**Background**

Top-loading storage servers hold 45 to 90 hard drives upright, and staff change them from above while the server runs. They need a tool-less tray for a 3.5-inch drive. The same tray must also take a 2.5-inch solid-state drive, or stand in its bay with no drive.

**Goals**

- Drives of both sizes go in and out by hand, without screws or tools.
- One finger releases the tray, with at most 10 N and 4 mm of movement.
- A hand force of at most 10 N overcomes the drive connector's 45 N. The tray backs out at least 5 mm under this help, and is drawn home over at least the last 4 mm.
- The connectors of both drive sizes sit in the same place within 0.5 mm.
- An empty bay resists the cooling air about as a loaded one does.
- Two lamps on the backplane, 8.5 mm apart and 52 mm from the bay's centreline, show at the front without wiring.

**Constraints**

- Volume: 200,000 a year.
- Drives: SFF-8301 (147 × 101.6 × 26.1 mm, 0.8 kg) and SFF-8201 (up to 15 mm high, 90 g), held by their side holes.
- Bay: side guides 108.8 mm apart, for rails 20 mm high. A fixed rim, 2.4 mm thick, stands level with one guide, about 155 mm from the drive's connector end.
- Size when shut: at most 180 × 125 mm, and no higher than the 3.5-inch drive.
- Mass without a drive: at most 110 g.
- Loads: a 100 N pull on the handle in any position. The loaded tray must not rattle sideways at 0.5 g.
- Environment: air up to 60 °C. Plastic pieces of 4 g or more meet UL 94 V-0.
- Maker: an injection moulder that buys in pressed steel and wire parts. Assembly is by hand, without glue or welding.

The designer's answer:

## What the loads ask

The connector's 45 N is too much for 10 N of hand force, so the tray needs a lever of at least 4.5:1. The connector lies nearer one side of the drive, so I give the studs on that far side 70% of the plugging force, 31.5 N, and assume that one stud takes it all.

The handle sees 100 N both shut and open. Sideways, 0.5 g on at most 0.89 kg is 4.4 N. The height limit equals the drive's own height, so nothing may pass above or below it.

## Getting the drive onto four studs

Studs in the side holes replace the screws, so one side must move away.

| Choice | Option | At the brief's limits | Result |
|---|---|---|---|
| Opening the side | Rail fixed at the rear and sprung outwards | Drawing the rear stud out 2.8 mm bends the front end out about 50 mm | Rejected |
| | Rail hinged at the rear | Swings clear without bending | Chosen |
| Place of the small drive | Centred | Far side moves 50.8 − 34.9 = 15.9 mm, and the connector with it | Rejected |
| | Far sides and connector ends flush | Connectors nearly coincide | Chosen |
| Far rear stud | Fixed | Stands 2.8 mm inside the small drive's space | Rejected |
| | Removable, in a keyhole | Parks in the adapter | Chosen |
| Empty bay | Separate blank and adapter | Two mouldings, one always loose | Rejected |
| | One L-shaped filler | Does both jobs | Chosen |
| End of the lever's swing | 60° | 3.9 N·m, 89 MPa on the stops | Rejected |
| | 80° | 1.35 N·m, 31 MPa | Chosen |

The rails are 3.2 mm thick and 102 mm apart, which leaves 0.4 mm of play. The studs are 2.5 mm across and 3 mm long. With the play on the wrong side, the load acts 1.7 mm from the root: 31.5 × 1.7 / 1.53 mm³ = 35 MPa, before the notch at the root. Whether PC-ABS bears that at 60 °C is still to be worked out.

The hinge pin is 1.2 mm across and 20 mm long. The rail turns on both its ends with 0.15 mm of play, so its free end droops about 0.15 / 20 × 150 = 1.1 mm. A funnel in the frame leads the rail's catch back in.

The catch hooks 1.3 mm behind a land and is pressed through a window in the front wall. The shut lever covers that window, and the bay's guide also keeps the rail shut. Two hooks tie the rail to the nose that carries the lever.

## One lever for ejecting, drawing in and carrying

The lever lies across the front and is 77.7 mm long from its pin. Two pairs of claws straddle the bay's rim. Pushing out takes at most 45 × 6 / 77.7 = 3.5 N at the tip. Drawing in is harder: 4 mm from home, the rim's edge bears on a claw face that leans 51°, with an arm of 6.4 mm about the pin, which takes 45 / cos 51° × 6.4 / 77.7 = 5.9 N. Friction comes on top.

The front claws reach 6 mm from the pin and push the tray out about 6 mm. The rear claws reach 7.5 mm. They catch the rim at about 45° and draw the tray in about 5 mm.

At 80° the lever is nearly in line with the pull. Of 100 N, 17.4 N acts across it, which is 1.35 N·m. Two lugs, 4.3 mm from the pin on average, take 314 N on about 10 mm². At 60° the same lugs would crush the frame.

## A latch for one finger

A slider in the front block overlaps the lever's lip by 2.0 mm and can travel 3.2 mm. Its coil spring has 0.4 mm wire, a 3.6 mm outside diameter and 11 active coils, which gives about 0.62 N/mm. It is 20 mm long free and 16.6 mm fitted, so it pushes with 2.1 N at rest and 3.4 N at release. A torsion spring then swings the lever out. On closing, the lever's tip pushes the slider aside by a ramp.

## Stopping the rattle

Two steel leaves in the hinged rail press the tray against the opposite guide. Each is 3 × 0.18 mm on supports 18.6 mm apart, or about 2.1 N/mm. They stand 1.7 mm proud. With 0.4 mm of side play they are pressed in 1.3 mm and give 2.7 N each. Thin moulded bows on the rail edges take up play in the other direction.

The drive has its own 0.4 mm of play between the rails, and 0.5 g asks for 0.8 × 9.81 × 0.5 = 3.9 N to hold it still. Two drive springs, bent like the leaves and as proud but turned inwards, press it against the far rail. They are 4 mm wide, or about 2.8 N/mm, as the slim rail can bow out to the bay's guide, which doubles the play to 0.8 mm. They still give 2 × 0.9 × 2.8 = 5.0 N there; springs 3 mm wide would give only 3.8 N.

The same springs bear on two flats on the filler, which lie 0.8 mm further in than the drive's side. Pressed in 0.5 mm, they give 2 × 0.5 × 2.8 = 2.8 N, and 0.5 g on the filler with its small drive asks for 0.7 N. Loose, the large drive and the filler could each lie 0.2 mm off centre, opposite ways, which would put the connectors 0.35 + 0.2 + 0.2 = 0.75 mm apart.

## A filler that becomes a nest

The filler is a 1.5 mm shell on the three moulded studs. Its inner corner is a nest 70.2 mm wide. Two pegs enter one side of the small drive, and two bent tabs on a steel retainer enter the other.

The plate under the retainer is the spring. Bending its far edge 9° moves the tabs, 15 mm higher, by 15.1 × sin 9° = 2.4 mm, less 0.2 mm as the edge swings down. That just draws their 2 mm out of the drive's holes. In the tray, the retainer's curls lie 0.05 mm from the far rail, so the tabs cannot withdraw.

## Materials and processes at 200,000 a year

| Piece | Material | Process and what it asks |
|---|---|---|
| Frame | PC-ABS V0 | Moulded; core leaves through the open side, slides form pockets; 0.5° draft |
| Hinged rail | PC-ABS V0 | Moulded across its thickness; windows behind the spring seats |
| Lever | PBT-GF30 V0 | Moulded channel; a slide for each cheek |
| Latch | Acetal | Moulded in one piece; the mould parts at the barbs |
| Filler | PC-ABS V0 | Moulded; side slides for the holes |
| Rear peg | PC-ABS V0 | Moulded, parted along its axis |
| Light pipes (2) | Clear PC V0 | Moulded, parted along the axis |
| Retainer | Stainless 304, 0.4 mm | Progressive die; reliefs beside the tabs |
| Leaf springs (2) and drive springs (2) | Spring steel 301 | Sheared strip, formed on a multi-slide |
| Lever and latch springs | Spring steel 301 | Wound from 0.4 mm wire |
| Lever and hinge pins | Stainless 304 | Cut wire with chamfered ends, knurled where the frame grips |

The steel and wire parts are bought in. The light pipes run through the far rail from the lamps to the front.

## Putting it together

1. Push the light pipes in from the front until their barbs snap.
2. Place the torsion spring and the lever, and press in the lever pin.
3. Place the coil spring and snap the latch in over it.
4. Click the rear peg into its keyhole.
5. Snap the retainer into the filler, and set both on the far rail.
6. Tuck the leaves into the hinged rail's outer face and the drive springs into its inner one, close it, and press in the hinge pin.

## Check against the brief

| Target | Verdict |
|---|---|
| Both drives without tools | Met for the large drive; the small one is loaded with the filler out of the tray, and as the tabs draw back only about 0.2 mm more than their length, this is to be tested |
| Release ≤ 10 N, ≤ 4 mm | Met: 3.4 N plus friction, 2.0 mm |
| Hand force ≤ 10 N | To be tested: 3.5 N out and 5.9 N in, before friction |
| Out ≥ 5 mm, in ≥ 4 mm | Met: about 6 and 5 mm |
| Connectors within 0.5 mm | Not shown: estimate 0.35 mm, as the drive springs press both the large drive and the filler against the far rail, but a small drive 0.25 mm narrower has 70.2 − 69.6 = 0.6 mm of play. The nest needs a spring that presses the small drive to the far side, and then a test |
| Air resistance of an empty bay | To be tested |
| Lamps at the front | Met by two straight pipes, 8.5 mm apart and 52 mm from the centreline; brightness to be tested |
| Drive and bay interfaces | Met: 102 mm inside, 108.4 mm over rails 20 mm high; claw gap 2.7 mm |
| 180 × 125 mm, drive height | Met: 163.3 × 113.2 × 26.1 mm |
| ≤ 110 g | Met: 93 g |
| 100 N pull | To be tested; estimate 48 MPa in the frame's notches, with the catch still engaged. This must first be compared with the strength of PC-ABS at 60 °C, and the notched sections thickened if it is too much |
| No rattle at 0.5 g | Missed for the small drive, which is loose by 70.2 − 69.85 = 0.35 mm until the nest has its spring. At nominal sizes, 5.4 N / (0.89 × 9.81) = 0.6 g for the tray in its guides, and at least 5.0 N / (0.8 × 9.81) = 0.6 g for the large drive between the rails. One 0.25 mm narrower gets only 2 × 0.65 × 2.8 = 3.6 N of its 3.9 N, so the drive springs must be stiffer or prouder; the tolerance in the guides is yet to be added up |
| 60 °C, V-0 | V-0 met by the grades, if rated for walls as thin as the 0.9 mm round the hinge pin; the acetal latch would weigh under 4 g even if solid. Strength and creep at 60 °C are not shown yet |
| 200,000 a year, no glue or welding | Met: moulds and dies; snaps and pressed pins |

These weak spots stay open until they are mended or the buyer, whom I have yet to ask, agrees to them:

- The slim hinge may yield if the open rail is forced past its 190° stop, from about 0.4 N at its end. It needs a stop further from the pin.
- The rear bar is thin, and with the rail open a knock of about 13 N can bend it for good. The same holds for the adapter's plate and retainer outside the tray. The bar needs a thicker section. The plate must still bend 9°, so it and the retainer need a stop just beyond that.
- A small drive sags an estimated 0.4 to 0.7 mm in the loose filler.
- A small drive cannot be snapped in while the filler is in the tray, because the rail locks the retainer.
- The latch's short snap arms must each give 0.5 mm at assembly, which the first mouldings must prove.
- In the hand, the drive springs bow the hinged rail out by an estimated 1 mm. The bay's guide presses it straight, which adds to the friction.

design.py (build123d, millimetres) builds the pieces and their assembly, and ends with product, the parts list, where each made piece names the folder of its shop programs. Its other words: bodies: what moves as one, the first standing still; joins: how the copies of a body hold; joints: a tree, each at 0 in the pose drawn; after: joints that move first; holds_by: the pair that keeps a setting, or hand, or load; flexible: thin and springy; stops: copies that meet at the end of a range; springs: their two ends; order: each copy with the way it comes from, and how far; show: about six seconds of the product at work; stands: false if it is held, hung or bolted down; comes_out: pulls right out; part_of: the larger machine; limbs: a latch, tab or flap that bends as part of its piece; yearly: how many are made in a year; spec: the ratings, loads, sizes and flows of such a product; tools: tool points with their payload. Part 1 of 2:

FILE: design.py
"""Tool-less 3.5-inch hot-swap drive tray with a filler that is also its 2.5-inch adapter.

It lies with the drive's base uppermost. x = 0 is the drive's connector end, y = 0 its middle; the lever's end is the front.
"""
from math import atan2, cos, degrees, radians, sin, tan

from build123d import *


def about(middle, size):
    return middle - size / 2, middle + size / 2


DRAFT = 0.5
SLOPE = tan(radians(DRAFT))
PLAY = 0.2  # a side, between mouldings that move
GRIP = 0.02  # light interference in a moulding; a knurl or a barb does the holding
PIN_CHAMFER = 0.2

# 3.5-inch drive, SFF-8301: pegs for its 6-32 side holes
DRIVE_W, HEIGHT = 101.6, 26.1
HALF = HEIGHT / 2
PEG_X, PEG_Z = (-130.1, -28.5), HALF - 6.35  # z from the tray's middle plane
PEG_D, PEG_TIP, SEAT_D = 2.5, DRIVE_W / 2 - 2.8, 5
PLUG_N, PULL_N = 45, 100  # the most that its SATA or SAS connector takes to mate, and a hard pull on the lever
# 2.5-inch drive, SFF-8201: pins for its M3 side holes
PIN_X, PIN_Z = (-90.6, -14), HEIGHT - 3
PIN_D, PIN_L, FLUTE_W = 2.3, 2, 3
NEST_FAR = DRIVE_W / 2  # with their far sides flush, both drives have their connector in one place (SFF-8223, SFF-8323)
NEST_NEAR = NEST_FAR - 70.2  # for a drive of 69.85 +-0.25

# Both rails
INNER, OUTER, RAIL_Z = 51, 54.2, 10
RAIL_T = OUTER - INNER
BOW_X, BOW_L, BOW_RISE, BOW_T, BOW_Y = (-116.7, -50.4), 14.6, 0.5, 1.3, 52.9
SLIT_Z, RELIEF_L = 7.9, 18.6

FRONT, BAY_FRONT, BAY_REAR = -159, -149.6, 0.3
BLOCK_Y, WALL_X, WALL_END = 26.7, -152.7, -47
FLARE_X, RAIL_END = (-147.9, -141.9), 1.2
RECESS_X, RECESS_Y = (-128.4, -6.7), 52
RIB_X, RIB_Z = (-102.2, -99.8), (-RAIL_Z, 4.8)
SINK_Y = 52.45  # floor of the far rail's pockets; the retainer's curls lie in the last two
SINKS = (((-126, -103), (-3.5, 0.5)), ((-108, -104.2), (4.6, 6.8)), ((-99.2, -96.2), (5.2, 9)), ((-12.9, -9.9), (3.4, 8.3)))
LANDS_Y = ((-41.8, -34.8), (-31.8, 9.5))
DENT_X, DENT_Y, DENT_DEEP = -151.5, (20, 27.6), 1.8
CORING_X, CORING_Y = (-157.3, -151.4), (47.9, 49.9)
BAR_T, BAR_THICK, BAR_END, BAR_LEAN = 1.6, 2.5, -50.4, 0.6
BAR_PADS_Y = ((BAR_END, -29.3), (-5.2, 8.7))
PORT_Y, PORT_Z = (-3, 49.8), 4  # cut-out for the SFF-8482 connector
BAR_HOLES = ((-47.2, RAIL_Z), (-32, RAIL_Z), (4, PORT_Z))  # y, and the edge that each is sunk in
HINGE, HINGE_D, HINGE_L, RAIL_OPEN = (BAY_REAR + RAIL_T / 2, -(INNER + OUTER) / 2), 1.2, 2 * RAIL_Z, 190
RAIL_CLEAR = 100  # from this angle on a drive slides out
KNUCKLE_R, KNUCKLE_Z = RAIL_T / 2, 4
HINGE_BORE = HINGE_D + 0.15  # the rail turns on both ends of the pin, so that it hardly droops

# Rear peg of the far rail. A 2.5-inch drive has no hole there: the peg slides out of its keyhole, and is parked in the filler's clip
COLLAR_D, COLLAR_T = 5.6, RECESS_Y - INNER
NECK_D, NECK_L, HEAD_D, HEAD_T, KEYHOLE_L = 2.8, 1.3, 3.9, 0.8, 4

# Light pipes, from the backplane's lamps to the front
PIPE_D, PIPE_Y, PIPE_Z = 1.5, 52, (-5.5, 3)
PIPE_HOLE, PIPE_END = PIPE_D + 0.2, BAY_REAR + BAR_T
LENS_D, LENS_L, PIPE_BORE, LENS_KEY = 2.5, 2.5, 2.1, (1.5, 1.8)  # the key, so wide and high, aims the barb
PIPE_BARB, PIPE_BARB_X = 0.5, (-143.3, -140.8)  # snaps into the floor of the groove
PIPE_MOUTH, PIPE_CLIP_X, PIPE_CLIP_Y = PIPE_D - 0.2, (-61, -59), 51.3  # the rib and this clip close round the pipes

# Lever, about its pin
PIVOT, PIVOT_D, PIVOT_L = (-155.5, -51.5), 2, 26
LEVER_OPEN = 80  # nearly in line with the pull, which so puts little moment on stop and wall
LEVER_FACE, LEVER_BACK, LEVER_L, HEEL_R = FRONT - PIVOT[0], 2, 77.7, 5.7
CHEEK, WEB_T, WEB_END = 2.2, 1.6, 2.2
CHEEK_Z, WEB_X = HALF - CHEEK, LEVER_FACE + WEB_T
CLAW_GAP, CLAW_ROOT = (-0.8, 1.9), -2.6  # astride the bay's rim, 2.4 thick and 0.2 outside the rail, the maker's own sizes
CLAW_TIPS, CLAW_TIP_X = (-6, -7.5), (2.7, 3.9)
LUG_H, LUG_X, LUG_Y = 2.5, (3.2, 5.4), 0.3  # the lugs end the lever's swing
LIP_X, LIP_T, LIP_L, LIP_Z = 0.2, 1.3, 3.2, 7.5  # the lip that the latch holds
HUB_R, HUB_Z, NOSE_Z = 2.6, CHEEK_Z - PLAY, 8
NOSE_X, NOSE_BACK, NOSE_END = -157.1, -147.8, -45
NOSE_RIB_TOP, NOSE_RIB_END = 8, 20  # the nose runs on in two ribs inside the lever, which stiffen the wall
SPRING_SLOT_Z, LAND_X, LAND_Y = about(0, 4.2), -154.4, -45.3  # for the lever spring, and the land that its leg bears on
WIRE, COIL_R, COIL_PITCH, COILS, LEG, WIND_UP = 0.4, 1.55, 0.45, 6.5, 7.5, LEVER_OPEN + 25  # lever spring

# Latch
WINDOW_X, WINDOWS_Y = (-154.3, -151.9), ((29, 37), (38.8, 44))
POCKET_Y, POCKET_Z, POCKET_X, LATCH_TRAVEL = (28.4, 46.4), HALF - 2, -151.1, 3.2
LATCH_AT, LATCH_L = (WINDOW_X[0] + 0.1, POCKET_Y[0]), POCKET_Y[1] - POCKET_Y[0] - LATCH_TRAVEL
LATCH_FACE, LATCH_T, LATCH_LEG, BARB, SEAT_Z = FRONT, 2, 0.9, 0.7, 8
FINGER_RIBS, FINGER_PITCH, FINGER_RIB = 4, 3.6, (21, 1.6, 0.8)
BOLT_Y, BOLT_Z, BOLT_X = 24.2, 7, PIVOT[0] + LIP_X - 0.1
COIL_D, COIL_WIRE, COIL_FREE, COIL_X = 3.6, 0.4, 20, -153.5  # latch spring
COIL_SEAT = POCKET_Y[0] + 1.4
COIL_L = POCKET_Y[1] - COIL_SEAT
GUIDE_Z, GUIDE_H, POST_Z = (COIL_D / 2 + PLAY, 3.3), 3, 1  # ribs beside the spring, and posts that hold it until the latch is in

# Hinged rail, with the seats of its two leaf springs and two drive springs
RAIL_FRONT, TONGUE_Z = -149.1, NOSE_Z - 0.4
NOTCH_X, FOOT_X, FOOT_Z = (-102.3, -96.8), (-146.3, -139.3), 12
SLOTS_X, SLOTS_Z = (-141.7, -136.7), (0.9, 3.7)
NICK_X, NICK_Z = -150.5, (2.7, 5.4)
HOOK_X, HOOK_Y, HOOK_Z, HOOK_PLAY = (-152.5, -150.6), -48.8, 3.4, 0.15  # two hooks take the lever's pull and push from the nose
CATCH_X, CATCH_T, CATCH_W, CATCH_TIP_W = -151.3, 1.7, 6, 3.4
CATCH_Y, CATCH_TIP, CATCH_BARB, CATCH_BEND = -36, -27.5, 1.6, 7.5
CATCH_PAD = (CATCH_X - 2, -31)  # the ridge of its finger pad
CATCH_FACE, CATCH_WINDOW = CATCH_Y + PLAY, ((CATCH_Y, CATCH_Y + 14), about(0, 12))
FUNNEL_X, FUNNEL_W = -152.8, 10.5  # at its mouth
LEAF_X, LEAF_W, LEAF_T = (-117.1, -16.2), 3, 0.18
LEAF_RISE, LEAF_ANGLE, LEAF_CROWN, LEAF_R, LEAF_L = 3.5, 42, 4, 0.8, 21.2  # drawn free: the bay's guide presses it in, flush with the rail at most
PANEL, PANEL_Y, WELL_L, WELL_Y, BOSS_L = (20.4, 8), -53.9, 18.6, -52.4, 6.8
LEDGE_L, TUCK_L, TUCK_GAP, TILT = 1, 22.8, LEAF_T + 0.1, 0.3  # ledge and lip slope apart, so that the foot can tilt and slide
TURNED = Plane((0, -(INNER + OUTER), 0), x_dir=(1, 0, 0), z_dir=(0, 0, -1))  # swaps the rail's faces, for the drive springs' seats
DRIVE_LEAF_X, DRIVE_LEAF_W, DRIVE_LEAF_Y = (-92, -41), 4, -(INNER + OUTER) - WELL_Y
DRIVE_LEAF_RISE, DRIVE_LEAF_ANGLE = -DRIVE_W / 2 - DRIVE_LEAF_Y, 22  # drawn as a 3.5-inch drive presses it in: free, it is bent like the leaf springs

# Filler
FILLER_X, FILLER_Y, LEG_X, SKIN = (-146.6, -0.8), 49.6, -107.4, 1.5
CORNER_R, EDGE_R = 2.5, 1
TUB_X, TUB_W, TUB_L, TUB_Z, TUB_R = -127.2, 23.2, 58.8, 13.5, 3.5
CLIP_GAP, CLIP_MOUTH, CRADLE_H, PIT = 4, 6.8, COLLAR_D / 2 + 0.1, (6.2, (0.8, 6.2))  # in the tub's rib, for the rear peg; the pit's width and y
CLIP_WAIST = HEAD_D - 0.2  # the peg's head clicks past it
CRADLES, CRADLE_T = ((-0.6, 6.2, 3.8), (-3.2, 5.6, PEG_D + 0.2)), 1.2  # y, width and seat; the peg's collar lies between them
FLOOR_Z, FLOOR_X, FLOOR_W, FLOOR_Y = 9.5, -53.3, 92, (-11.1, NEST_FAR - 0.5)
RIM_Z = FLOOR_Z - SKIN
NECK_X, SPINE_W, BAR_Y = (-84.4, -20.2), 7.8, (12.4, 20.1)
PANE_W, FAR_STEP_X, NEAR_STEP_X = 76.2, (-78.2, -28.4), (-74.5, -30.1)  # four stepped windows
FAR_PANE_Y, NEAR_PANE_Y = (36.9, 42.3), (-3.2, -14.2)  # the step, and the end
SILL_Y, SILL_Z, FOOT_Y, FOOT_W = 43.5, 6.7, 45.3, 88.4
BRIDGE_X, BRIDGE_Y, BRIDGE_Z, BRIDGE_SIDE, SCALLOP_PITCH = (8, 26.3), 47.2, RIM_Z + 0.5, 1.3, 7  # x from the plate's middle
BRIDGE_TOP = FLOOR_Z + 0.4  # a little above the plate, so that they fill
KEEL_T, KEEL_PITCH, KEEL_Z, KEEL_END, CROSS_Y = 1.5, 4.4, 2.5, (24, 33), 17.5  # ribs under the plate
BRACE, BRACE_T, BRACE_H = ((-55.5, -48), (-82, -20.1), (-108, -48.7), (TUB_X, -30.3), (-145.7, -45)), 1.3, 11  # zigzag rib in the shell
FLEX_Y, NEST_BEND = 34, 9  # beyond the ribs the plate is a spring, and bends so many degrees to draw the retainer's pins from a drive
KEY_W, KEY_Z, KEY_TIP = 6, (4.6, 5.8), 53.8  # holds the plate's far edge in the rail, by the small drive's connector; stays inside the rail when the filler is pressed over
PAD_W, PAD_H, PAD_Y = 8, 9, 50  # flats for the drive springs
GATE_MARKS = ((-93.8, 41, FLOOR_Z), (-14.7, 41, FLOOR_Z), (TUB_X, -19, TUB_Z))

# Retainer: y from its face, z from the floor that the tray lies on
SHEET, BEND_R = 0.4, 0.4
WING_W, WING_Z, EAR_Z, TOP_X = 91, (17.6, 15.6), 24.2, (-87.7, -15.6)
TAB_W, TAB_LEG, TAB_R, RELIEF, NOTCH_Z = 2.2, PIN_L - BEND_R, 0.8, 1.4, 21.6
CURL_X, CURL_Z, HEM_LEG = (-97.6, -10.4), ((18.8, 21.6), (17.2, 20.8)), 1.2
SIGHT_X, SIGHT_Z, CLEAR_D = (-52.7, -49.6), (16.4, 22.6), 6.6
TONGUE_W = BRIDGE_X[1] - BRIDGE_X[0] - 2 * BRIDGE_SIDE - 2 * PLAY
TONGUE_X = [FLOOR_X + side * sum(BRIDGE_X) / 2 for side in (-1, 1)]
NIB_W, NIB_Y = 3, (47.5, 48.7)  # under each bridge, and the eye for it in the foot
EYE_W, EYE_Y = NIB_W + 2 * PLAY, (NIB_Y[0] - 0.1 - NEST_FAR, NIB_Y[1] + 0.1 - NEST_FAR)


def outline(*corners, mode=Mode.ADD):
    """A sketch polygon; a corner (u, v, r) is rounded."""
    face = Face(Wire.make_polygon([c[:2] for c in corners]))
    for u, v, r in (c for c in corners if len(c) == 3):
        face = face.fillet_2d(r, [face.vertices().sort_by_distance((u, v, 0))[0]])
    add(face, mode=mode)


def span(u, v, r=0, mode=Mode.ADD):
    """A sketch rectangle between the limits u and v."""
    outline(*[(a, b, r) if r else (a, b) for a, b in ((u[0], v[0]), (u[1], v[0]), (u[1], v[1]), (u[0], v[1]))], mode=mode)


def polar(r, angle):
    return r * cos(radians(angle)), r * sin(radians(angle))


def plan(z):
    """Sketch plane x, y; extrudes toward +z."""
    return Plane.XY.offset(z)


def flank(y):
    """Sketch plane x, z; extrudes toward -y."""
    return Plane.XZ.offset(-y)


def across(x):
    """Sketch plane y, z; extrudes toward +x."""
    return Plane.YZ.offset(x)


def bows(side):
    """Thin arches over slits, on both edges of a rail, which take up the play in the bay's guide."""
    with BuildSketch(flank(side * OUTER)) as arches:
        for x in BOW_X:
            with BuildLine():
                arc = ThreePointArc((x - RELIEF_L / 2, RAIL_Z), (x, RAIL_Z + BOW_RISE), (x + RELIEF_L / 2, RAIL_Z))
                Line(arc @ 1, arc @ 0)
            make_face()
        mirror(about=Plane.XZ)
    extrude(arches.sketch, amount=side * (OUTER - BOW_Y))
    with BuildSketch(flank(side * OUTER)) as slits:
        for x in BOW_X:
            a, b = about(x, BOW_L)
            with BuildLine():
                arc = ThreePointArc((a, RAIL_Z - BOW_T + 0.2), (x, RAIL_Z + BOW_RISE - BOW_T), (b, RAIL_Z - BOW_T + 0.2))
                Polyline(arc @ 1, (b, SLIT_Z), (a, SLIT_Z), arc @ 0)
            make_face()
        mirror(about=Plane.XZ)
    extrude(slits.sketch, amount=side * RAIL_T, mode=Mode.SUBTRACT)
    with BuildSketch(flank(side * BOW_Y)) as reliefs:
        for x in BOW_X:
            (a, b), (c, d) = about(x, BOW_L), about(x, RELIEF_L)
            outline((a, SLIT_Z), (b, SLIT_Z), (b, RAIL_Z - 1), (d, RAIL_Z), (c, RAIL_Z), (a, RAIL_Z - 1))
        mirror(about=Plane.XZ)
    extrude(reliefs.sketch, amount=side * (BOW_Y - INNER), mode=Mode.SUBTRACT)


def peg(x, z, root, tip, d):
    """A peg along y with a rounded root and a tapered, rounded nose."""
    way, long = (1 if tip > root else -1), abs(tip - root)
    with BuildSketch(Plane((x, root, z), x_dir=(1, 0, 0), z_dir=(0, 0, way))) as section:
        outline((0, -0.2), (d / 2 + 0.4, -0.2), (d / 2 + 0.4, 0), (d / 2, 0, 0.3), (d / 2 - 0.05, long - 1.3), (d / 2 - 0.4, long, 0.4), (0, long))
    revolve(section.sketch, Axis((x, root, z), (0, 1, 0)))


def bar_face(y):
    """The x of the rear bar's inner face."""
    return BAY_REAR + BAR_LEAN * (INNER - y) / (INNER - BAR_END)


def behind_wall():
    """The room behind the front wall, whose back has draft from the middle plane."""
    with BuildPart() as room:
        with BuildSketch(flank(INNER)):
            edge = BAY_FRONT - HALF * SLOPE
            outline((BAY_FRONT, 0), (edge, -HALF), (BAY_FRONT + 2, -HALF), (BAY_FRONT + 2, HALF), (edge, HALF))
        extrude(amount=INNER + OUTER)
    return room.part


def rail_socket():
    """The room in the frame's nose for the hinged rail: a funnel for its catch and a groove for its hooks"""
    with BuildPart() as socket:
        for y, x, wide in ((-OUTER, FUNNEL_X, FUNNEL_W), (CATCH_Y, CATCH_X - 0.3, CATCH_W + PLAY)):
            with BuildSketch(flank(y)):
                span((x, NOSE_BACK + 0.1), about(0, wide))
        loft(ruled=True)
        with BuildSketch():
            (x0, x1), floor = (HOOK_X[0] - HOOK_PLAY, HOOK_X[1] + HOOK_PLAY), HOOK_Y + PLAY
            outline((x0 - 0.05, -OUTER), (x1 + 0.05, -OUTER), (x1, floor, 0.5), (x0, floor, 0.5))
        extrude(amount=NOSE_Z, both=True)
    return socket.part

def make_frame():
    px, py = PIVOT
    with BuildPart() as frame:
        # Latch block and front wall
        with BuildSketch():
            outline((FRONT, OUTER, 0.6), (FRONT, BLOCK_Y + 0.1), (WALL_X, BLOCK_Y, 2.5), (WALL_X, NOSE_END, 2), (BAY_FRONT - 1, WALL_END),
                    (BAY_FRONT, WALL_END), (BAY_FRONT, OUTER))
        extrude(amount=HALF, both=True)

        # Far rail, recessed for the retainer
        with BuildSketch(flank(OUTER)):
            outline((BAY_FRONT, 0), (RAIL_END, 0), (RAIL_END, RAIL_Z, 0.5), (FLARE_X[1], RAIL_Z, 3), (FLARE_X[0], HALF, 3), (BAY_FRONT, HALF))
            mirror(about=Plane.XZ)
        extrude(amount=RAIL_T)
        with BuildSketch(flank(RECESS_Y)):
            span(RECESS_X, (-HALF, HALF))
            span(RIB_X, RIB_Z, mode=Mode.SUBTRACT)
        extrude(amount=RECESS_Y - INNER, mode=Mode.SUBTRACT)
        with BuildSketch(flank(RECESS_Y)):
            for x, z in SINKS:
                span(x, z)
        extrude(amount=RECESS_Y - SINK_Y, mode=Mode.SUBTRACT)
        with BuildSketch(flank(RECESS_Y)):
            span(PIPE_CLIP_X, (PIPE_Z[0] - 1.8, RIB_Z[1]))
        extrude(amount=RECESS_Y - PIPE_CLIP_Y)
        with BuildSketch(across(PIN_X[1])):  # flared slot for the filler's key
            low, high, throat = KEY_Z[0] - HALF - PLAY, KEY_Z[1] - HALF + PLAY, RECESS_Y + 0.6
            outline((RECESS_Y, low - 0.7), (throat, low), (OUTER, low), (OUTER, high), (throat, high), (RECESS_Y, high + 0.3))
        extrude(amount=KEY_W / 2 + 0.5, both=True, mode=Mode.SUBTRACT)
        bows(1)
        peg(PEG_X[0], PEG_Z, INNER, PEG_TIP, PEG_D)

        # Keyhole for the rear peg, whose neck clicks through the throat; a drive or the retainer keeps it at the closed end
        with BuildSketch(flank(OUTER)):
            with Locations((PEG_X[1], PEG_Z)):
                Circle(NECK_D / 2 + 0.05)
            span((PEG_X[1], PEG_X[1] + KEYHOLE_L), about(PEG_Z, NECK_D - 0.1))
            with Locations((PEG_X[1] + KEYHOLE_L, PEG_Z)):
                Circle(HEAD_D / 2 + 0.1)
        extrude(amount=RAIL_T, mode=Mode.SUBTRACT)
        with BuildSketch(flank(OUTER)):
            with Locations((PEG_X[1] + KEYHOLE_L / 2, PEG_Z)):
                SlotCenterToCenter(KEYHOLE_L, HEAD_D + 0.2)
        extrude(amount=OUTER - RECESS_Y - NECK_L + 0.1, mode=Mode.SUBTRACT)

        # Rear bar, with the connector's cut-out and the hinge's knuckle
        (_, y1), (y2, y3) = BAR_PADS_Y
        with BuildSketch():
            back = [(BAR_END, BAR_THICK), (y1, BAR_THICK), (y1 + 0.8, BAR_T), (y2 - 0.3, BAR_T), (y2, BAR_THICK), (y3, BAR_THICK), (y3 + 0.8, BAR_T), (OUTER - 0.6, BAR_T)]
            outline((BAY_REAR, OUTER - 0.6), (bar_face(BAR_END), BAR_END), *[(bar_face(y) + t, y) for y, t in back])
        mirror(extrude(amount=RAIL_Z, taper=DRAFT), about=Plane.XY)
        with BuildSketch(across(0)):
            outline((PORT_Y[0], RAIL_Z), (PORT_Y[0] + 1, PORT_Z, 1), (PORT_Y[1], PORT_Z), (PORT_Y[1] + 0.4, PORT_Z + 2), (INNER, PORT_Z + 2), (INNER, RAIL_Z))
        extrude(amount=5, mode=Mode.SUBTRACT)
        for y, z in BAR_HOLES:
            with BuildSketch(plan(z)):
                with Locations((bar_face(y) + BAR_THICK / 2, y)):
                    SlotOverall(3.2, 1, rotation=90)
            extrude(amount=-0.8, mode=Mode.SUBTRACT)
        for z in (-KNUCKLE_Z, 0, KNUCKLE_Z):
            with BuildSketch(plan(z)):
                r = KNUCKLE_R - abs(z) * SLOPE
                (x0, x1), y0 = about(HINGE[0], 2 * r), HINGE[1] - r
                outline((x0, y0, r - 0.1), (x1, y0, r - 0.1), (x1, BAR_END), (x1 - 0.6, BAR_END + 1), (x0 + 1.3, BAR_END + 1), (x0, -INNER))
        loft(ruled=True)
        with Locations(HINGE):
            Hole((HINGE_D - GRIP) / 2)

        # Nose that carries the lever, with the faces that stop it and the ribs that take its moment
        add(behind_wall(), mode=Mode.SUBTRACT)
        stop = [Vector(PIVOT) + Vector(p).rotate(Axis.Z, LEVER_OPEN) for p in ((HUB_R - 0.5, -1.4), (LUG_X[0] - 0.1, LUG_Y), (LUG_X[1] + 1, LUG_Y))]
        with BuildSketch():
            with Locations(PIVOT):
                Circle(HUB_R)
            outline(*[(p.X, p.Y) for p in stop], (WALL_X + 1, NOSE_END), (WALL_X, NOSE_RIB_END), (NOSE_X, NOSE_RIB_TOP), (NOSE_X, py))
        extrude(amount=HUB_Z, both=True)
        with BuildSketch():
            span((px, NOSE_BACK), (0.1 - INNER, NOSE_END))
        extrude(amount=NOSE_Z, both=True)
        with Locations(PIVOT):
            Hole((PIVOT_D - GRIP) / 2)
        with BuildSketch(across(FRONT)):
            span((NOSE_END, NOSE_RIB_END + 1), (-NOSE_Z, NOSE_Z))
        extrude(amount=WALL_X - FRONT, taper=DRAFT, mode=Mode.SUBTRACT)
        with BuildSketch(across(FRONT)):
            span((-OUTER - 1, NOSE_END + 1), SPRING_SLOT_Z)
        extrude(amount=CATCH_X - FRONT, taper=DRAFT, mode=Mode.SUBTRACT)
        with BuildSketch():  # land for the spring's leg; the rail's catch hooks over its end
            outline((CATCH_X, LAND_Y), (CATCH_X, CATCH_Y), (WALL_X, CATCH_Y), (LAND_X, LAND_Y + 3), (LAND_X, LAND_Y))
        extrude(amount=FUNNEL_W / 2, both=True)
        add(rail_socket(), mode=Mode.SUBTRACT)
        with BuildSketch(across(WALL_X)):  # a fingertip presses the catch through this window
            span(*CATCH_WINDOW)
        extrude(amount=BAY_FRONT - WALL_X, mode=Mode.SUBTRACT)

        # Latch pocket, with ribs and posts for the spring
        with BuildSketch(across(FRONT)):
            span(POCKET_Y, (-POCKET_Z, POCKET_Z))
        extrude(amount=POCKET_X - FRONT, taper=DRAFT, mode=Mode.SUBTRACT)
        with BuildSketch(across(FRONT)):
            span((BOLT_Y, POCKET_Y[0] + 1), about(0, 2 * BOLT_Z + 3 * PLAY))
        extrude(amount=BOLT_X + PLAY - FRONT, taper=DRAFT, mode=Mode.SUBTRACT)
        with BuildSketch(across(POCKET_X)):
            span((COIL_SEAT + LATCH_TRAVEL + 1, POCKET_Y[1]), GUIDE_Z)
            span((POCKET_Y[0], COIL_SEAT - 0.3), (POST_Z, GUIDE_Z[1]))
            mirror(about=Plane.XZ)
        extrude(amount=-GUIDE_H)

        # Windows for the latch's barbs, coring and shallow lands, alike in both faces
        for up in (1, -1):
            with BuildSketch(plan(up * HALF)):
                for y in WINDOWS_Y:
                    span(WINDOW_X, y)
            extrude(amount=-up * 2.5, mode=Mode.SUBTRACT)
            with BuildSketch(plan(up * HALF)):
                span((DENT_X, BAY_FRONT), DENT_Y)
            extrude(amount=-up * DENT_DEEP, mode=Mode.SUBTRACT)
            with BuildSketch(plan(up * HALF)):
                for y in LANDS_Y:
                    span((WALL_X, BAY_FRONT), y)
            extrude(amount=-up * 0.2, mode=Mode.SUBTRACT)
            with BuildSketch(plan(up * HALF)):
                span(CORING_X, CORING_Y)
            extrude(amount=-up * (HALF - 1), taper=DRAFT, mode=Mode.SUBTRACT)
            with BuildSketch(across(CORING_X[0] + 0.2)):
                outline((POCKET_Y[1], up * HALF), (CORING_Y[0] + 0.5, up * HALF), (CORING_Y[0] + 0.5, up * (HALF - 0.6)))
            extrude(amount=CORING_X[1] - CORING_X[0] - 0.4, mode=Mode.SUBTRACT)

        # Grooves for the light pipes, and their seats in the block
        with BuildSketch(across(BAY_FRONT)):
            for z in PIPE_Z:
                with Locations((PIPE_Y, z)):
                    Circle(PIPE_HOLE / 2)
                span((INNER, PIPE_Y), about(z, PIPE_MOUTH))
        extrude(amount=PIPE_END + 1 - BAY_FRONT, mode=Mode.SUBTRACT)
        with BuildSketch(flank(PIPE_Y)):
            for z in PIPE_Z:
                span((BAY_FRONT, RECESS_X[0]), about(z, PIPE_HOLE))
                span((RECESS_X[1], PIPE_END + 1), about(z, PIPE_HOLE))
        extrude(amount=PIPE_Y - INNER, mode=Mode.SUBTRACT)
        with BuildSketch(flank(PIPE_Y)):
            for z in PIPE_Z:
                span((PIPE_BARB_X[0] - 0.3, PIPE_BARB_X[1] + 0.3), about(z, PIPE_HOLE))
        extrude(amount=-PIPE_D / 2 - PIPE_BARB - 0.1, mode=Mode.SUBTRACT)
        with Locations(*[Plane((FRONT, PIPE_Y, z), z_dir=(-1, 0, 0)) for z in PIPE_Z]):
            CounterBoreHole(PIPE_BORE / 2, LENS_D / 2 - GRIP, LENS_L, BAY_FRONT - FRONT)
        with BuildSketch(across(FRONT)):
            for z in PIPE_Z:
                span(about(PIPE_Y, LENS_KEY[0] + PLAY), (z, z + LENS_KEY[1] + PLAY))
        extrude(amount=LENS_L, mode=Mode.SUBTRACT)
    return frame.part


def make_hinged_rail():
    hx = HINGE[0]
    notch = hx + (KNUCKLE_R - RAIL_T / 2 * sin(radians(RAIL_OPEN))) / cos(radians(RAIL_OPEN))  # its edge meets the frame's knuckle when the rail is open
    with BuildPart() as rail:
        with BuildSketch():
            span((HOOK_X[0], hx), (-OUTER, -INNER))
            with Locations(HINGE):
                Circle(RAIL_T / 2)
        extrude(amount=HALF, both=True)
        with BuildSketch(flank(-INNER)):
            outline((HOOK_X[0], -TONGUE_Z), (RAIL_FRONT, -TONGUE_Z), (RAIL_FRONT, -RAIL_Z, 0.5), (FOOT_X[0], -RAIL_Z), (FOOT_X[0], -FOOT_Z), (FOOT_X[1] - 3, -FOOT_Z), (FOOT_X[1], -RAIL_Z),
                    (hx + 2, -RAIL_Z), (hx + 2, RAIL_Z), (RAIL_FRONT, RAIL_Z, 0.5), (RAIL_FRONT, TONGUE_Z), (HOOK_X[0], TONGUE_Z))
            span((notch, hx + 2), about(0, 2 * (KNUCKLE_Z + PLAY)), mode=Mode.SUBTRACT)
            span((HOOK_X[0], CATCH_X), (-HOOK_Z, HOOK_Z), mode=Mode.SUBTRACT)
            span(NOTCH_X, (RAIL_Z - 0.6, HALF), 0.4, Mode.SUBTRACT)
            for up in (1, -1):
                span(SLOTS_X, [up * z for z in SLOTS_Z], mode=Mode.SUBTRACT)
        extrude(amount=RAIL_T, mode=Mode.INTERSECT)
        with Locations(HINGE):
            Hole(HINGE_BORE / 2)
        bows(-1)
        for x in PEG_X:
            peg(x, PEG_Z, -INNER, -PEG_TIP, PEG_D)

        with BuildSketch(flank(-OUTER)):
            span((HOOK_X[0], NICK_X), NICK_Z)
        extrude(amount=-0.6, mode=Mode.SUBTRACT)

        # Seats of the leaf springs: two windows beside a boss. Its dome lets the leaf sink, and each foot lies on a ledge and under a lip
        for x, wide, side in (*[(x, LEAF_W, Plane.XY) for x in LEAF_X], *[(x, DRIVE_LEAF_W, TURNED) for x in DRIVE_LEAF_X]):
            with BuildSketch(side):
                span(about(x, PANEL[0]), (-OUTER, PANEL_Y))
            extrude(amount=PANEL[1] / 2, both=True, mode=Mode.SUBTRACT)
            with BuildSketch(side):
                (w0, w1), (l0, l1), ledge = about(x, WELL_L), about(x, WELL_L - 2 * LEDGE_L), WELL_Y + TILT * LEDGE_L
                outline((w0, -OUTER), (w1, -OUTER), (w1, WELL_Y), (l1, ledge), (l1, -INNER), (l0, -INNER), (l0, ledge), (w0, WELL_Y))
                for near, far in zip((w0, w1), about(x, TUCK_L)):
                    outline((near, -INNER), (near, WELL_Y - TUCK_GAP), (far, WELL_Y - TUCK_GAP - TILT * abs(far - near)), (far, -INNER))
                with BuildLine():
                    a, b = about(x, BOSS_L)
                    arc = ThreePointArc((a, WELL_Y), (x, PANEL_Y + 0.1), (b, WELL_Y))
                    Polyline(arc @ 1, (b, -INNER), (a, -INNER), arc @ 0)
                make_face(mode=Mode.SUBTRACT)
            extrude(amount=wide / 2 + PLAY, both=True, mode=Mode.SUBTRACT)

        # Hooks, which tie the rail to the frame's nose
        for up in (1, -1):
            with BuildSketch(plan(up * HOOK_Z)):
                x0, x1 = HOOK_X
                outline((x0, -INNER), (x1, -INNER), (x1, HOOK_Y - 0.8), (x1 - 0.5, HOOK_Y), (x0 + 0.3, HOOK_Y), (x0, HOOK_Y - 0.8))
            extrude(amount=up * (TONGUE_Z - HOOK_Z))

        # Catch: its square barb holds the rail shut until a fingertip presses the pad, and pushes the rail ajar by its ridge
        with BuildPart():
            with BuildSketch():
                outline((CATCH_X, -INNER), (CATCH_X + CATCH_T, -INNER), (CATCH_X + 1, CATCH_FACE), (CATCH_X + 0.9, CATCH_TIP), (CATCH_X + 0.1, CATCH_TIP),
                        CATCH_PAD, (CATCH_X - CATCH_BARB, CATCH_FACE), (CATCH_X - 0.15, CATCH_FACE))
            extrude(amount=CATCH_W / 2, both=True)
            with BuildSketch(across(CATCH_X)):  # its tip tapers, to find the funnel
                outline((-INNER, 0), (CATCH_TIP, 0), (CATCH_TIP, CATCH_TIP_W / 2), (CATCH_TIP - 2.5, CATCH_W / 2 - 0.2), (-INNER, CATCH_W / 2))
                mirror(about=Plane.XZ)
            extrude(amount=3, both=True, mode=Mode.INTERSECT)
    return rail.part


def make_rear_peg():
    """Its origin lies in the face of its collar that bears on the rail."""
    with BuildPart() as loose:
        with BuildSketch():
            r, top = NECK_D / 2, NECK_L + HEAD_T
            outline((0, -COLLAR_T), (COLLAR_D / 2, -COLLAR_T, 0.3), (COLLAR_D / 2, 0), (r, 0), (r, NECK_L), (HEAD_D / 2, NECK_L), (HEAD_D / 2, top, 0.3), (0, top))
        revolve(axis=Axis.Y)
        peg(0, 0, -COLLAR_T, PEG_TIP - RECESS_Y, PEG_D)
    return loose.part


def lever_channel():
    """The room between the lever's cheeks. The web stops short of the frame's nose, and there the draft opens both ways from the lugs."""
    def cheek(x):
        return CHEEK_Z + (x - WEB_X) * SLOPE

    back, front = HEEL_R + 1, cheek(2 * LUG_X[0] - LEVER_FACE)
    with BuildPart() as channel:
        with BuildSketch(flank(CLAW_TIPS[1] - 1)):
            outline((WEB_X, CHEEK_Z, 0.6), (WEB_X, -CHEEK_Z, 0.6), (back, -cheek(back)), (back, cheek(back)))
        extrude(amount=CLAW_TIPS[1] - 2 - LEVER_L)
        with BuildSketch(flank(CLAW_TIPS[1] - 1)):
            outline((LEVER_FACE, front), (LEVER_FACE, -front), (LUG_X[0], -cheek(LUG_X[0])), (LUG_X[0], cheek(LUG_X[0])))
        extrude(amount=CLAW_TIPS[1] - 1 - WEB_END)
    return channel.part


def make_lever():
    with BuildPart() as lever:
        with BuildSketch() as cheek:
            outline((LEVER_FACE, LEVER_L, 0.4), (LEVER_FACE, CLAW_TIPS[0], 1.2), (CLAW_GAP[0] - 0.3, CLAW_TIPS[0], 1.2), (CLAW_GAP[0], CLAW_ROOT, 0.3), (CLAW_GAP[1], CLAW_ROOT, 0.3),
                    *[(x, CLAW_TIPS[1], 0.6) for x in CLAW_TIP_X], (HEEL_R - 0.3, CLAW_ROOT - 0.6, 8), (HEEL_R, 2.6, 5), (LEVER_BACK, 5.4, 3), (LEVER_BACK, LEVER_L, 1.8))
        extrude(amount=HALF, both=True)

        add(lever_channel(), mode=Mode.SUBTRACT)

        # Ribs on the front claws, and the stop lugs
        for up in (1, -1):
            with BuildSketch(plan(up * HALF)):
                add(cheek.sketch)
                span((LEVER_FACE, WEB_X - 0.3), (CLAW_TIPS[0], CLAW_ROOT - 0.2), mode=Mode.INTERSECT)
                span(LUG_X, (CLAW_ROOT, LUG_Y))
            extrude(amount=-up * (CHEEK + LUG_H))

        # Sunk lip at the tip, for the latch's bolt
        with BuildSketch(across(WEB_X)):
            span((LEVER_L - LIP_L - WEB_T, LEVER_L), about(0, 2 * (LIP_Z + WEB_T)))
        extrude(amount=LIP_X + LIP_T - WEB_X, taper=DRAFT)
        with BuildSketch(across(LEVER_FACE)):
            span((LEVER_L - LIP_L, LEVER_L + 1), about(0, 2 * LIP_Z))
        extrude(amount=LIP_X - LEVER_FACE, taper=DRAFT, mode=Mode.SUBTRACT)
        with BuildSketch():  # its lead-in
            outline((LIP_X + 0.6, LEVER_L), (LIP_X + LIP_T, LEVER_L - 0.9), (LIP_X + LIP_T, LEVER_L))
        extrude(amount=LIP_Z + WEB_T, both=True, mode=Mode.SUBTRACT)
        Hole(PIVOT_D / 2 + 0.1)
    return lever.part


def make_latch():
    """Its origin lies in the plane of the barbs' catching faces, at its near end."""
    x0, y0 = LATCH_AT
    face, end, z = LATCH_FACE - x0, POCKET_X - PLAY - x0, POCKET_Z - PLAY
    with BuildPart() as latch:
        with BuildSketch(across(0)):
            span((0.05, LATCH_L - 0.05), (-z, z))
        extrude(amount=face, taper=DRAFT)
        with BuildSketch(across(0)):
            span((0.05, LATCH_L - 0.05), (-z, z))
        extrude(amount=end, taper=DRAFT)
        with BuildSketch(across(end)):
            span((-1, LATCH_L + 1), (LATCH_LEG - z, z - LATCH_LEG))
            span((0.1, COIL_SEAT - y0), (-SEAT_Z, SEAT_Z), mode=Mode.SUBTRACT)
        extrude(amount=face + LATCH_T - end, taper=DRAFT, mode=Mode.SUBTRACT)
        with BuildSketch(across(end)):  # the spring's seat passes between the frame's posts
            span((-1, COIL_SEAT - y0 + 1), (POST_Z - PLAY, GUIDE_Z[1] + PLAY))
            mirror(about=Plane.XZ)
        extrude(amount=-GUIDE_H, mode=Mode.SUBTRACT)
        with BuildSketch():  # and its ramp takes the spring off them
            seat = COIL_SEAT - y0
            outline((end, seat - 0.7), (end, seat + 0.1), (end - 1.6, seat + 0.1))
        extrude(amount=POST_Z, both=True, mode=Mode.SUBTRACT)
        for a, b in WINDOWS_Y:
            with BuildSketch(flank(b - LATCH_TRAVEL - PLAY - y0)):
                outline((0, z - 0.5), (0, z + BARB), (0.5, z + BARB), (2.1, z - 0.1), (2.1, z - 0.5))
                mirror(about=Plane.XZ)
            extrude(amount=b - a - LATCH_TRAVEL - 2 * PLAY)
        with BuildSketch():  # bolt, with the ramp that the closing lever pushes on
            outline((face, 0.5), (face, -1.9), (BOLT_X - x0 - 0.6, BOLT_Y - y0), (BOLT_X - x0, BOLT_Y - y0), (BOLT_X - x0, 0.5))
        extrude(amount=BOLT_Z, both=True)
        with BuildSketch(across(face)):
            span((BOLT_Y - y0, 0), (1.5, BOLT_Z - 3))
            mirror(about=Plane.XZ)
        extrude(amount=BOLT_X - 1.4 - LATCH_FACE, mode=Mode.SUBTRACT)
        with BuildSketch(across(face)):  # finger ribs
            with Locations((LATCH_L / 2, 0)), GridLocations(FINGER_PITCH, 0, FINGER_RIBS, 1):
                SlotOverall(*FINGER_RIB[:2], rotation=90)
        extrude(amount=-FINGER_RIB[2])
    return latch.part


def make_latch_spring():
    with BuildPart() as spring:
        with BuildSketch():
            Circle(COIL_D / 2)
            Circle(COIL_D / 2 - COIL_WIRE, mode=Mode.SUBTRACT)
        extrude(amount=COIL_L)
    return spring.part


# The lever spring's legs splay until they bear on the lever's web and on the edge of the frame's land
LEG_SPLAY = [degrees(atan2(x - WIRE / 2 - COIL_R, y)) for x, y in ((-WEB_X, LEG), (LAND_X - PIVOT[0], LAND_Y - PIVOT[1]))]

WRAP = 360 * COILS - sum(LEG_SPLAY)


def lever_spring_path():
    coil = Edge.make_helix(COIL_PITCH, COIL_PITCH * WRAP / 360, COIL_R).rotate(Axis.Z, 180 + LEG_SPLAY[0])
    return [Edge.make_line(coil @ 0 - Vector(polar(LEG, 270 + LEG_SPLAY[0])), coil @ 0), coil, Edge.make_line(coil @ 1, coil @ 1 + Vector(polar(LEG, 90 - LEG_SPLAY[1])))]

def make_lever_spring():
    first, _, last = lever_spring_path()
    with BuildPart() as spring:
        with BuildSketch():
            Circle(COIL_R + WIRE / 2)
            Circle(COIL_R - WIRE / 2, mode=Mode.SUBTRACT)
        extrude(amount=(last @ 0).Z)
        for leg in (first, last):
            with BuildSketch(Plane(leg @ 0, z_dir=leg % 0)):
                Circle(WIRE / 2 - 0.01)
            extrude(amount=LEG)
    return spring.part


def leaf_corners(shift, rise=LEAF_RISE, angle=LEAF_ANGLE):
    """The height of the apex and the x of the knees, before rounding, of the face that lies shift outside the leaf's inner one."""
    apex = rise - LEAF_T - LEAF_CROWN + (LEAF_CROWN + shift) / cos(radians(angle))
    return apex, (apex - shift) / tan(radians(angle))


def make_leaf_spring(wide=LEAF_W, rise=LEAF_RISE, angle=LEAF_ANGLE):
    """Its feet lie on y = 0, and it bows toward -y."""
    with BuildPart() as leaf:
        with BuildSketch():
            for shift, mode in ((LEAF_T, Mode.ADD), (0, Mode.SUBTRACT)):
                apex, knee = leaf_corners(shift, rise, angle)
                crown, r = LEAF_CROWN + shift, LEAF_R + LEAF_T - shift
                outline((-LEAF_L / 2, 1), (-LEAF_L / 2, -shift), (-knee, -shift, r), (0, -apex, crown), (knee, -shift, r), (LEAF_L / 2, -shift), (LEAF_L / 2, 1), mode=mode)
        extrude(amount=wide / 2, both=True)
    return leaf.part


def make_drive_spring():
    """A wider leaf, drawn as a 3.5-inch drive presses it in."""
    return make_leaf_spring(DRIVE_LEAF_W, DRIVE_LEAF_RISE, DRIVE_LEAF_ANGLE)


def make_light_pipe():
    with BuildPart() as pipe:
        with BuildSketch():
            long = PIPE_END - FRONT
            outline((0, 0), (long, 0), (long, PIPE_D / 2 - 0.2), (long - 0.4, PIPE_D / 2), (LENS_L, PIPE_D / 2), (LENS_L, LENS_D / 2), (0, LENS_D / 2))
        revolve(axis=Axis.X)
        with BuildSketch(across(0)):
            span(about(0, LENS_KEY[0]), (0, LENS_KEY[1]))
        extrude(amount=LENS_L)
        with Locations(Plane((PIPE_BARB_X[0] - FRONT, PIPE_D / 2 - 0.1, 0), z_dir=(1, 0, 0))):
            Cone(PIPE_BARB + 0.1, 0.05, PIPE_BARB_X[1] - PIPE_BARB_X[0], align=(Align.CENTER, Align.CENTER, Align.MIN))
    return pipe.part


def pin_profile(d, long):
    """Radius and height round a pin with chamfered ends, about its middle."""
    r, z = d / 2, long / 2
    return [(0, -z), (r - PIN_CHAMFER, -z), (r, PIN_CHAMFER - z), (r, z - PIN_CHAMFER), (r - PIN_CHAMFER, z), (0, z)]


def knurled_pin(d, long):
    """Its knurl is rolled on, and not drawn"""
    with BuildPart() as pin:
        with BuildSketch(Plane.XZ):
            outline(*pin_profile(d, long))
        revolve(axis=Axis.Z)
    return pin.part


def make_lever_pin():
    return knurled_pin(PIVOT_D, PIVOT_L)


def make_hinge_pin():
    return knurled_pin(HINGE_D, HINGE_L)


FILLER_HOLES = ((PEG_X[0], -1), (PEG_X[1], -1), (PEG_X[0], 1))  # x and side


def make_filler():
    tall = HEIGHT - RIM_Z
    foot = tall * SLOPE
    with BuildPart() as filler:
        # L-shaped shell, open underneath
        for inset, mode in ((-foot, Mode.ADD), (SKIN - foot, Mode.SUBTRACT)):
            x0, x1, y, r = FILLER_X[0] + inset, FILLER_X[1] - inset, FILLER_Y - inset, CORNER_R - inset
            with BuildSketch(plan(RIM_Z)):
                outline((x0, -y, r), (x1, -y, r), (x1, NEST_NEAR - inset, r), (LEG_X - inset, NEST_NEAR - inset, 0.5 + inset), (LEG_X - inset, y, r), (x0, y, r))
            extrude(amount=tall - foot - inset, taper=DRAFT, mode=mode)
            if mode == Mode.ADD:
                fillet(filler.edges().group_by(Axis.Z)[-1], EDGE_R)

        # Finger tub, parted by a rib with a clip
        with BuildSketch(plan(HEIGHT - SKIN)):
            span(about(TUB_X, TUB_W + 2 * SKIN), about(0, TUB_L + 2 * SKIN), TUB_R + SKIN)
        extrude(amount=TUB_Z - HEIGHT, taper=DRAFT)
        with BuildSketch(plan(HEIGHT)):
            span(about(TUB_X, TUB_W), about(0, TUB_L), TUB_R)
        extrude(amount=TUB_Z - HEIGHT, taper=DRAFT, mode=Mode.SUBTRACT)
        fillet(filler.faces().sort_by(Axis.Z)[-1].inner_wires()[0].edges(), 0.6)
        with BuildSketch(across(TUB_X)):
            outline((-0.7, TUB_Z), (0.7, TUB_Z), (0.55, HEIGHT - 0.1), (-0.55, HEIGHT - 0.1))
        extrude(amount=TUB_W / 2 + 0.7, both=True)
        with BuildSketch(flank(1)):
            axis = TUB_Z + CRADLE_H
            gaps = ((CLIP_GAP, TUB_Z), (CLIP_GAP, axis), (CLIP_WAIST, axis + 1), (CLIP_GAP, axis + 2), (CLIP_GAP + 0.2, HEIGHT - 2), (CLIP_MOUTH, HEIGHT))
            outline(*[(TUB_X + gap / 2, z) for gap, z in gaps], *[(TUB_X - gap / 2, z) for gap, z in reversed(gaps)])
        extrude(amount=2, mode=Mode.SUBTRACT)
        for y, wide, seat in CRADLES:
            with BuildSketch(flank(y)):
                span(about(TUB_X, wide), (TUB_Z, axis))
                with Locations((TUB_X, axis)):
                    Circle(seat / 2, mode=Mode.SUBTRACT)
            extrude(amount=CRADLE_T)
        with BuildSketch(plan(TUB_Z)):
            span(about(TUB_X, PIT[0]), PIT[1])
        extrude(amount=-0.3, mode=Mode.SUBTRACT)

        # Side holes as on a 3.5-inch drive, and pegs for the 2.5-inch drive
        for x, side in FILLER_HOLES:
            with BuildSketch(flank(side * DRIVE_W / 2)):
                with Locations((x, HALF + PEG_Z)):
                    Circle(SEAT_D / 2)
            extrude(amount=side * 2)
            with Locations(Plane((x, side * DRIVE_W / 2, HALF + PEG_Z), z_dir=(0, side, 0))):
                Hole(PEG_D / 2 + 0.1, 4)
        for x in PIN_X:
            with BuildSketch(across(x)):  # under each peg the wall's draft is reversed, for the core
                outline((NEST_NEAR - 0.2, RIM_Z), (NEST_NEAR + 1, RIM_Z), (NEST_NEAR + 1, PIN_Z), (NEST_NEAR - 0.05, PIN_Z))
            extrude(amount=FLUTE_W / 2, both=True, mode=Mode.SUBTRACT)
            peg(x, PIN_Z, NEST_NEAR - 0.3, NEST_NEAR + PIN_L, PIN_D)

        # Flats on the near wall, for the drive springs
        with BuildSketch(plan(RIM_Z)):
            for x in DRIVE_LEAF_X:
                span(about(x, PAD_W), (-PAD_Y, 0.8 - PAD_Y))
        extrude(amount=PAD_H, taper=DRAFT)

        # Windowed plate
        with BuildSketch(plan(RIM_Z)):
            x0, x1 = about(FLOOR_X, FLOOR_W)
            outline((NECK_X[0], NEST_NEAR), (NECK_X[1], NEST_NEAR), (NECK_X[1], FLOOR_Y[0], 0.8), (x1, FLOOR_Y[0], 3), (x1, FLOOR_Y[1], 0.5),
                    (x0, FLOOR_Y[1], 0.5), (x0, FLOOR_Y[0], 3), (NECK_X[0], FLOOR_Y[0], 0.8))
            for steps, (knee, end), y in ((NEAR_STEP_X, NEAR_PANE_Y, BAR_Y[0]), (FAR_STEP_X, FAR_PANE_Y, BAR_Y[1])):
                for spine, step, edge in zip(about(FLOOR_X, SPINE_W), steps, about(FLOOR_X, PANE_W)):
                    outline((spine, y, 1), (edge, y, 1), (edge, knee, 1), (step, knee, 3), (step, end, 0.8), (spine, end, 1), mode=Mode.SUBTRACT)
        extrude(amount=SKIN)

        # Two keels run from webs in the long leg under the plate's spine, and a rib crosses them: they carry the small drive
        with BuildPart():
            with BuildSketch(plan(HEIGHT - SKIN)):
                for x in about(FLOOR_X, KEEL_PITCH):
                    span(about(x, KEEL_T), (-FILLER_Y, KEEL_END[1] + 1))
            extrude(amount=KEEL_Z + SKIN - HEIGHT, taper=DRAFT)
            with BuildSketch(across(FLOOR_X)):
                y0, y1 = SKIN / 2 - FILLER_Y, NEST_NEAR - SKIN / 2
                outline((y0, HEIGHT), (y0, HALF), (y1 - 5, KEEL_Z), (KEEL_END[0], KEEL_Z), (KEEL_END[1], RIM_Z), (y1, RIM_Z), (y1, HEIGHT))
            extrude(amount=SPINE_W / 2, both=True, mode=Mode.INTERSECT)
        with BuildSketch(plan(RIM_Z)):
            span(about(FLOOR_X, FLOOR_W - 6), about(CROSS_Y, BRACE_T))
        extrude(amount=KEEL_Z + 1 - RIM_Z, taper=DRAFT)

        # A zigzag rib keeps the shell from twisting under them
        for a, b in zip(BRACE, BRACE[1:]):
            with BuildSketch(plan(HEIGHT - SKIN)):
                SlotArc(Edge.make_line(a, b), BRACE_T)
            extrude(amount=-BRACE_H, taper=DRAFT)

        # Channel for the retainer's foot: three seats under it, two bridges over it
        with BuildSketch(plan(RIM_Z)):
            span(about(FLOOR_X, FLOOR_W), (SILL_Y, FLOOR_Y[1]), 0.5)
        extrude(amount=SILL_Z - RIM_Z)
        with BuildSketch(flank(SILL_Y)):
            for spine, step in zip(about(FLOOR_X, SPINE_W), FAR_STEP_X):
                with BuildLine():
                    arc = ThreePointArc((spine, RIM_Z), ((spine + step) / 2, SILL_Z - 0.4), (step, SILL_Z - 1))
                    Polyline(arc @ 1, (step, RIM_Z), arc @ 0)
                make_face()
        extrude(amount=SILL_Y - FAR_PANE_Y[1])
        bridges = [about(x, BRIDGE_X[1] - BRIDGE_X[0]) for x in TONGUE_X]
        with BuildSketch(plan(RIM_Z)):
            span(about(FLOOR_X, FOOT_W + 2 * PLAY), (FOOT_Y, INNER))
            for x in bridges:
                span(x, (FOOT_Y, INNER), mode=Mode.SUBTRACT)
        extrude(amount=SKIN, mode=Mode.SUBTRACT)
        with BuildSketch(plan(BRIDGE_Z)):
            for x in bridges:
                span(x, (FOOT_Y, INNER))
        extrude(amount=-3, mode=Mode.SUBTRACT)
        with BuildSketch(plan(FLOOR_Z)):
            for x in bridges:
                span(x, (SILL_Y, FLOOR_Y[1]))
        extrude(amount=BRIDGE_TOP - FLOOR_Z)
        with BuildSketch(plan(BRIDGE_TOP)):
            for x in TONGUE_X:
                span(about(x, TONGUE_W + 2 * PLAY), (SILL_Y, BRIDGE_Y))
                with Locations((x, BRIDGE_Y - 0.5)), GridLocations(SCALLOP_PITCH, 0, 2, 1):
                    SlotOverall(4.5, 1.6)
        extrude(amount=SILL_Z - BRIDGE_TOP, mode=Mode.SUBTRACT)
        for x in TONGUE_X:
            with BuildSketch(across(x)):
                outline((NIB_Y[1], BRIDGE_Z), (NIB_Y[0], BRIDGE_Z), (NIB_Y[0], RIM_Z), (NIB_Y[0] + 0.3, RIM_Z))
            extrude(amount=NIB_W / 2, both=True)

        # Key under the plate's far edge
        with BuildSketch(across(PIN_X[1])):
            low, high = KEY_Z
            outline((BRIDGE_Y, SILL_Z), (BRIDGE_Y + 0.2, low), (KEY_TIP - 0.8, low), (KEY_TIP, low + 0.5), (KEY_TIP, high - 0.3), (KEY_TIP - 0.8, high), (FLOOR_Y[1], high), (FLOOR_Y[1], SILL_Z))
        extrude(amount=KEY_W / 2, both=True)

        for x, y, z in GATE_MARKS:
            with Locations((x, y, z - 0.2)):
                Cone(1.1, 1.6, 0.4, mode=Mode.SUBTRACT)
    return filler.part


OUT_R = BEND_R + SHEET
CURL_R = (SINK_Y - NEST_FAR - 0.05) / 2  # outside: the curls reach the far rail, which so locks the pins in the drive
TAB_Z = PIN_Z + SHEET / 2 - OUT_R  # where the flat pin starts to bend
TAB_X = PIN_X[1] + SHEET / 2 - OUT_R  # and the upright one


def retainer_wall():
    """The corners of the retainer's flat wall, anticlockwise in x and z, up to where each bend starts."""
    (x0, x1), (t0, t1), (f0, f1) = about(FLOOR_X, WING_W), about(PIN_X[0], TAB_W), about(FLOOR_X, FOOT_W)
    (l0, l1), (r0, r1), (p0, p1) = *CURL_Z, about(PIN_Z, TAB_W)
    left, right, low = CURL_X[0] + CURL_R, CURL_X[1] - CURL_R, RIM_Z + OUT_R
    return [(f0, low), (f1, low), (f1, FLOOR_Z + 0.3), (x1, FLOOR_Z + 0.3, 0.4), (x1, WING_Z[1], 0.8), (right - 1, WING_Z[1], 0.5), (right - 1, r0, 0.5), (right, r0), (right, r1),
            (TOP_X[1], r1, 0.5), (TOP_X[1], p0, 0.5), (TAB_X, p0), (TAB_X, p1), (TOP_X[1], p1, 0.3), (TOP_X[1], HEIGHT, 1.2), (TOP_X[0], HEIGHT, 2),
            (TOP_X[0], NOTCH_Z, 0.6), (t1, NOTCH_Z, 0.6), (t1, TAB_Z), (t0, TAB_Z), (t0, NOTCH_Z, 0.6), (t0 - RELIEF, NOTCH_Z, 0.6), (t0 - RELIEF, EAR_Z, 1),
            (left + 0.6, EAR_Z, 1), (left + 0.6, l1, 0.3), (left, l1), (left, l0), (left + 1, l0, 0.5), (left + 1, WING_Z[0], 0.5), (x0, WING_Z[0], 0.8), (x0, FLOOR_Z + 0.3, 0.4), (f0, FLOOR_Z + 0.3)]


def retainer_foot():
    """The corners of the foot's free edge in x and y, from left to right."""
    (f0, f1), y, tip = about(FLOOR_X, FOOT_W), FOOT_Y + PLAY - NEST_FAR, SILL_Y + PLAY - NEST_FAR
    tongues = [[(a, y), (a, tip, 0.3), (b, tip, 0.3), (b, y)] for a, b in (about(x, TONGUE_W) for x in TONGUE_X)]
    return [(f0, y, 0.3), *tongues[0], *tongues[1], (f1, y, 0.3)]


def elbow(angle, leg, r=OUT_R):
    """The section of a bend about the sketch's origin, which starts at (r, 0) and turns anticlockwise, with its straight leg."""
    with BuildSketch(mode=Mode.PRIVATE) as section:
        with BuildLine():
            arc = CenterArc((0, 0), r - SHEET / 2, 0, angle)
            Line(arc @ 1, arc @ 1 + (arc % 1) * leg)
        trace(line_width=SHEET)
    return section.sketch
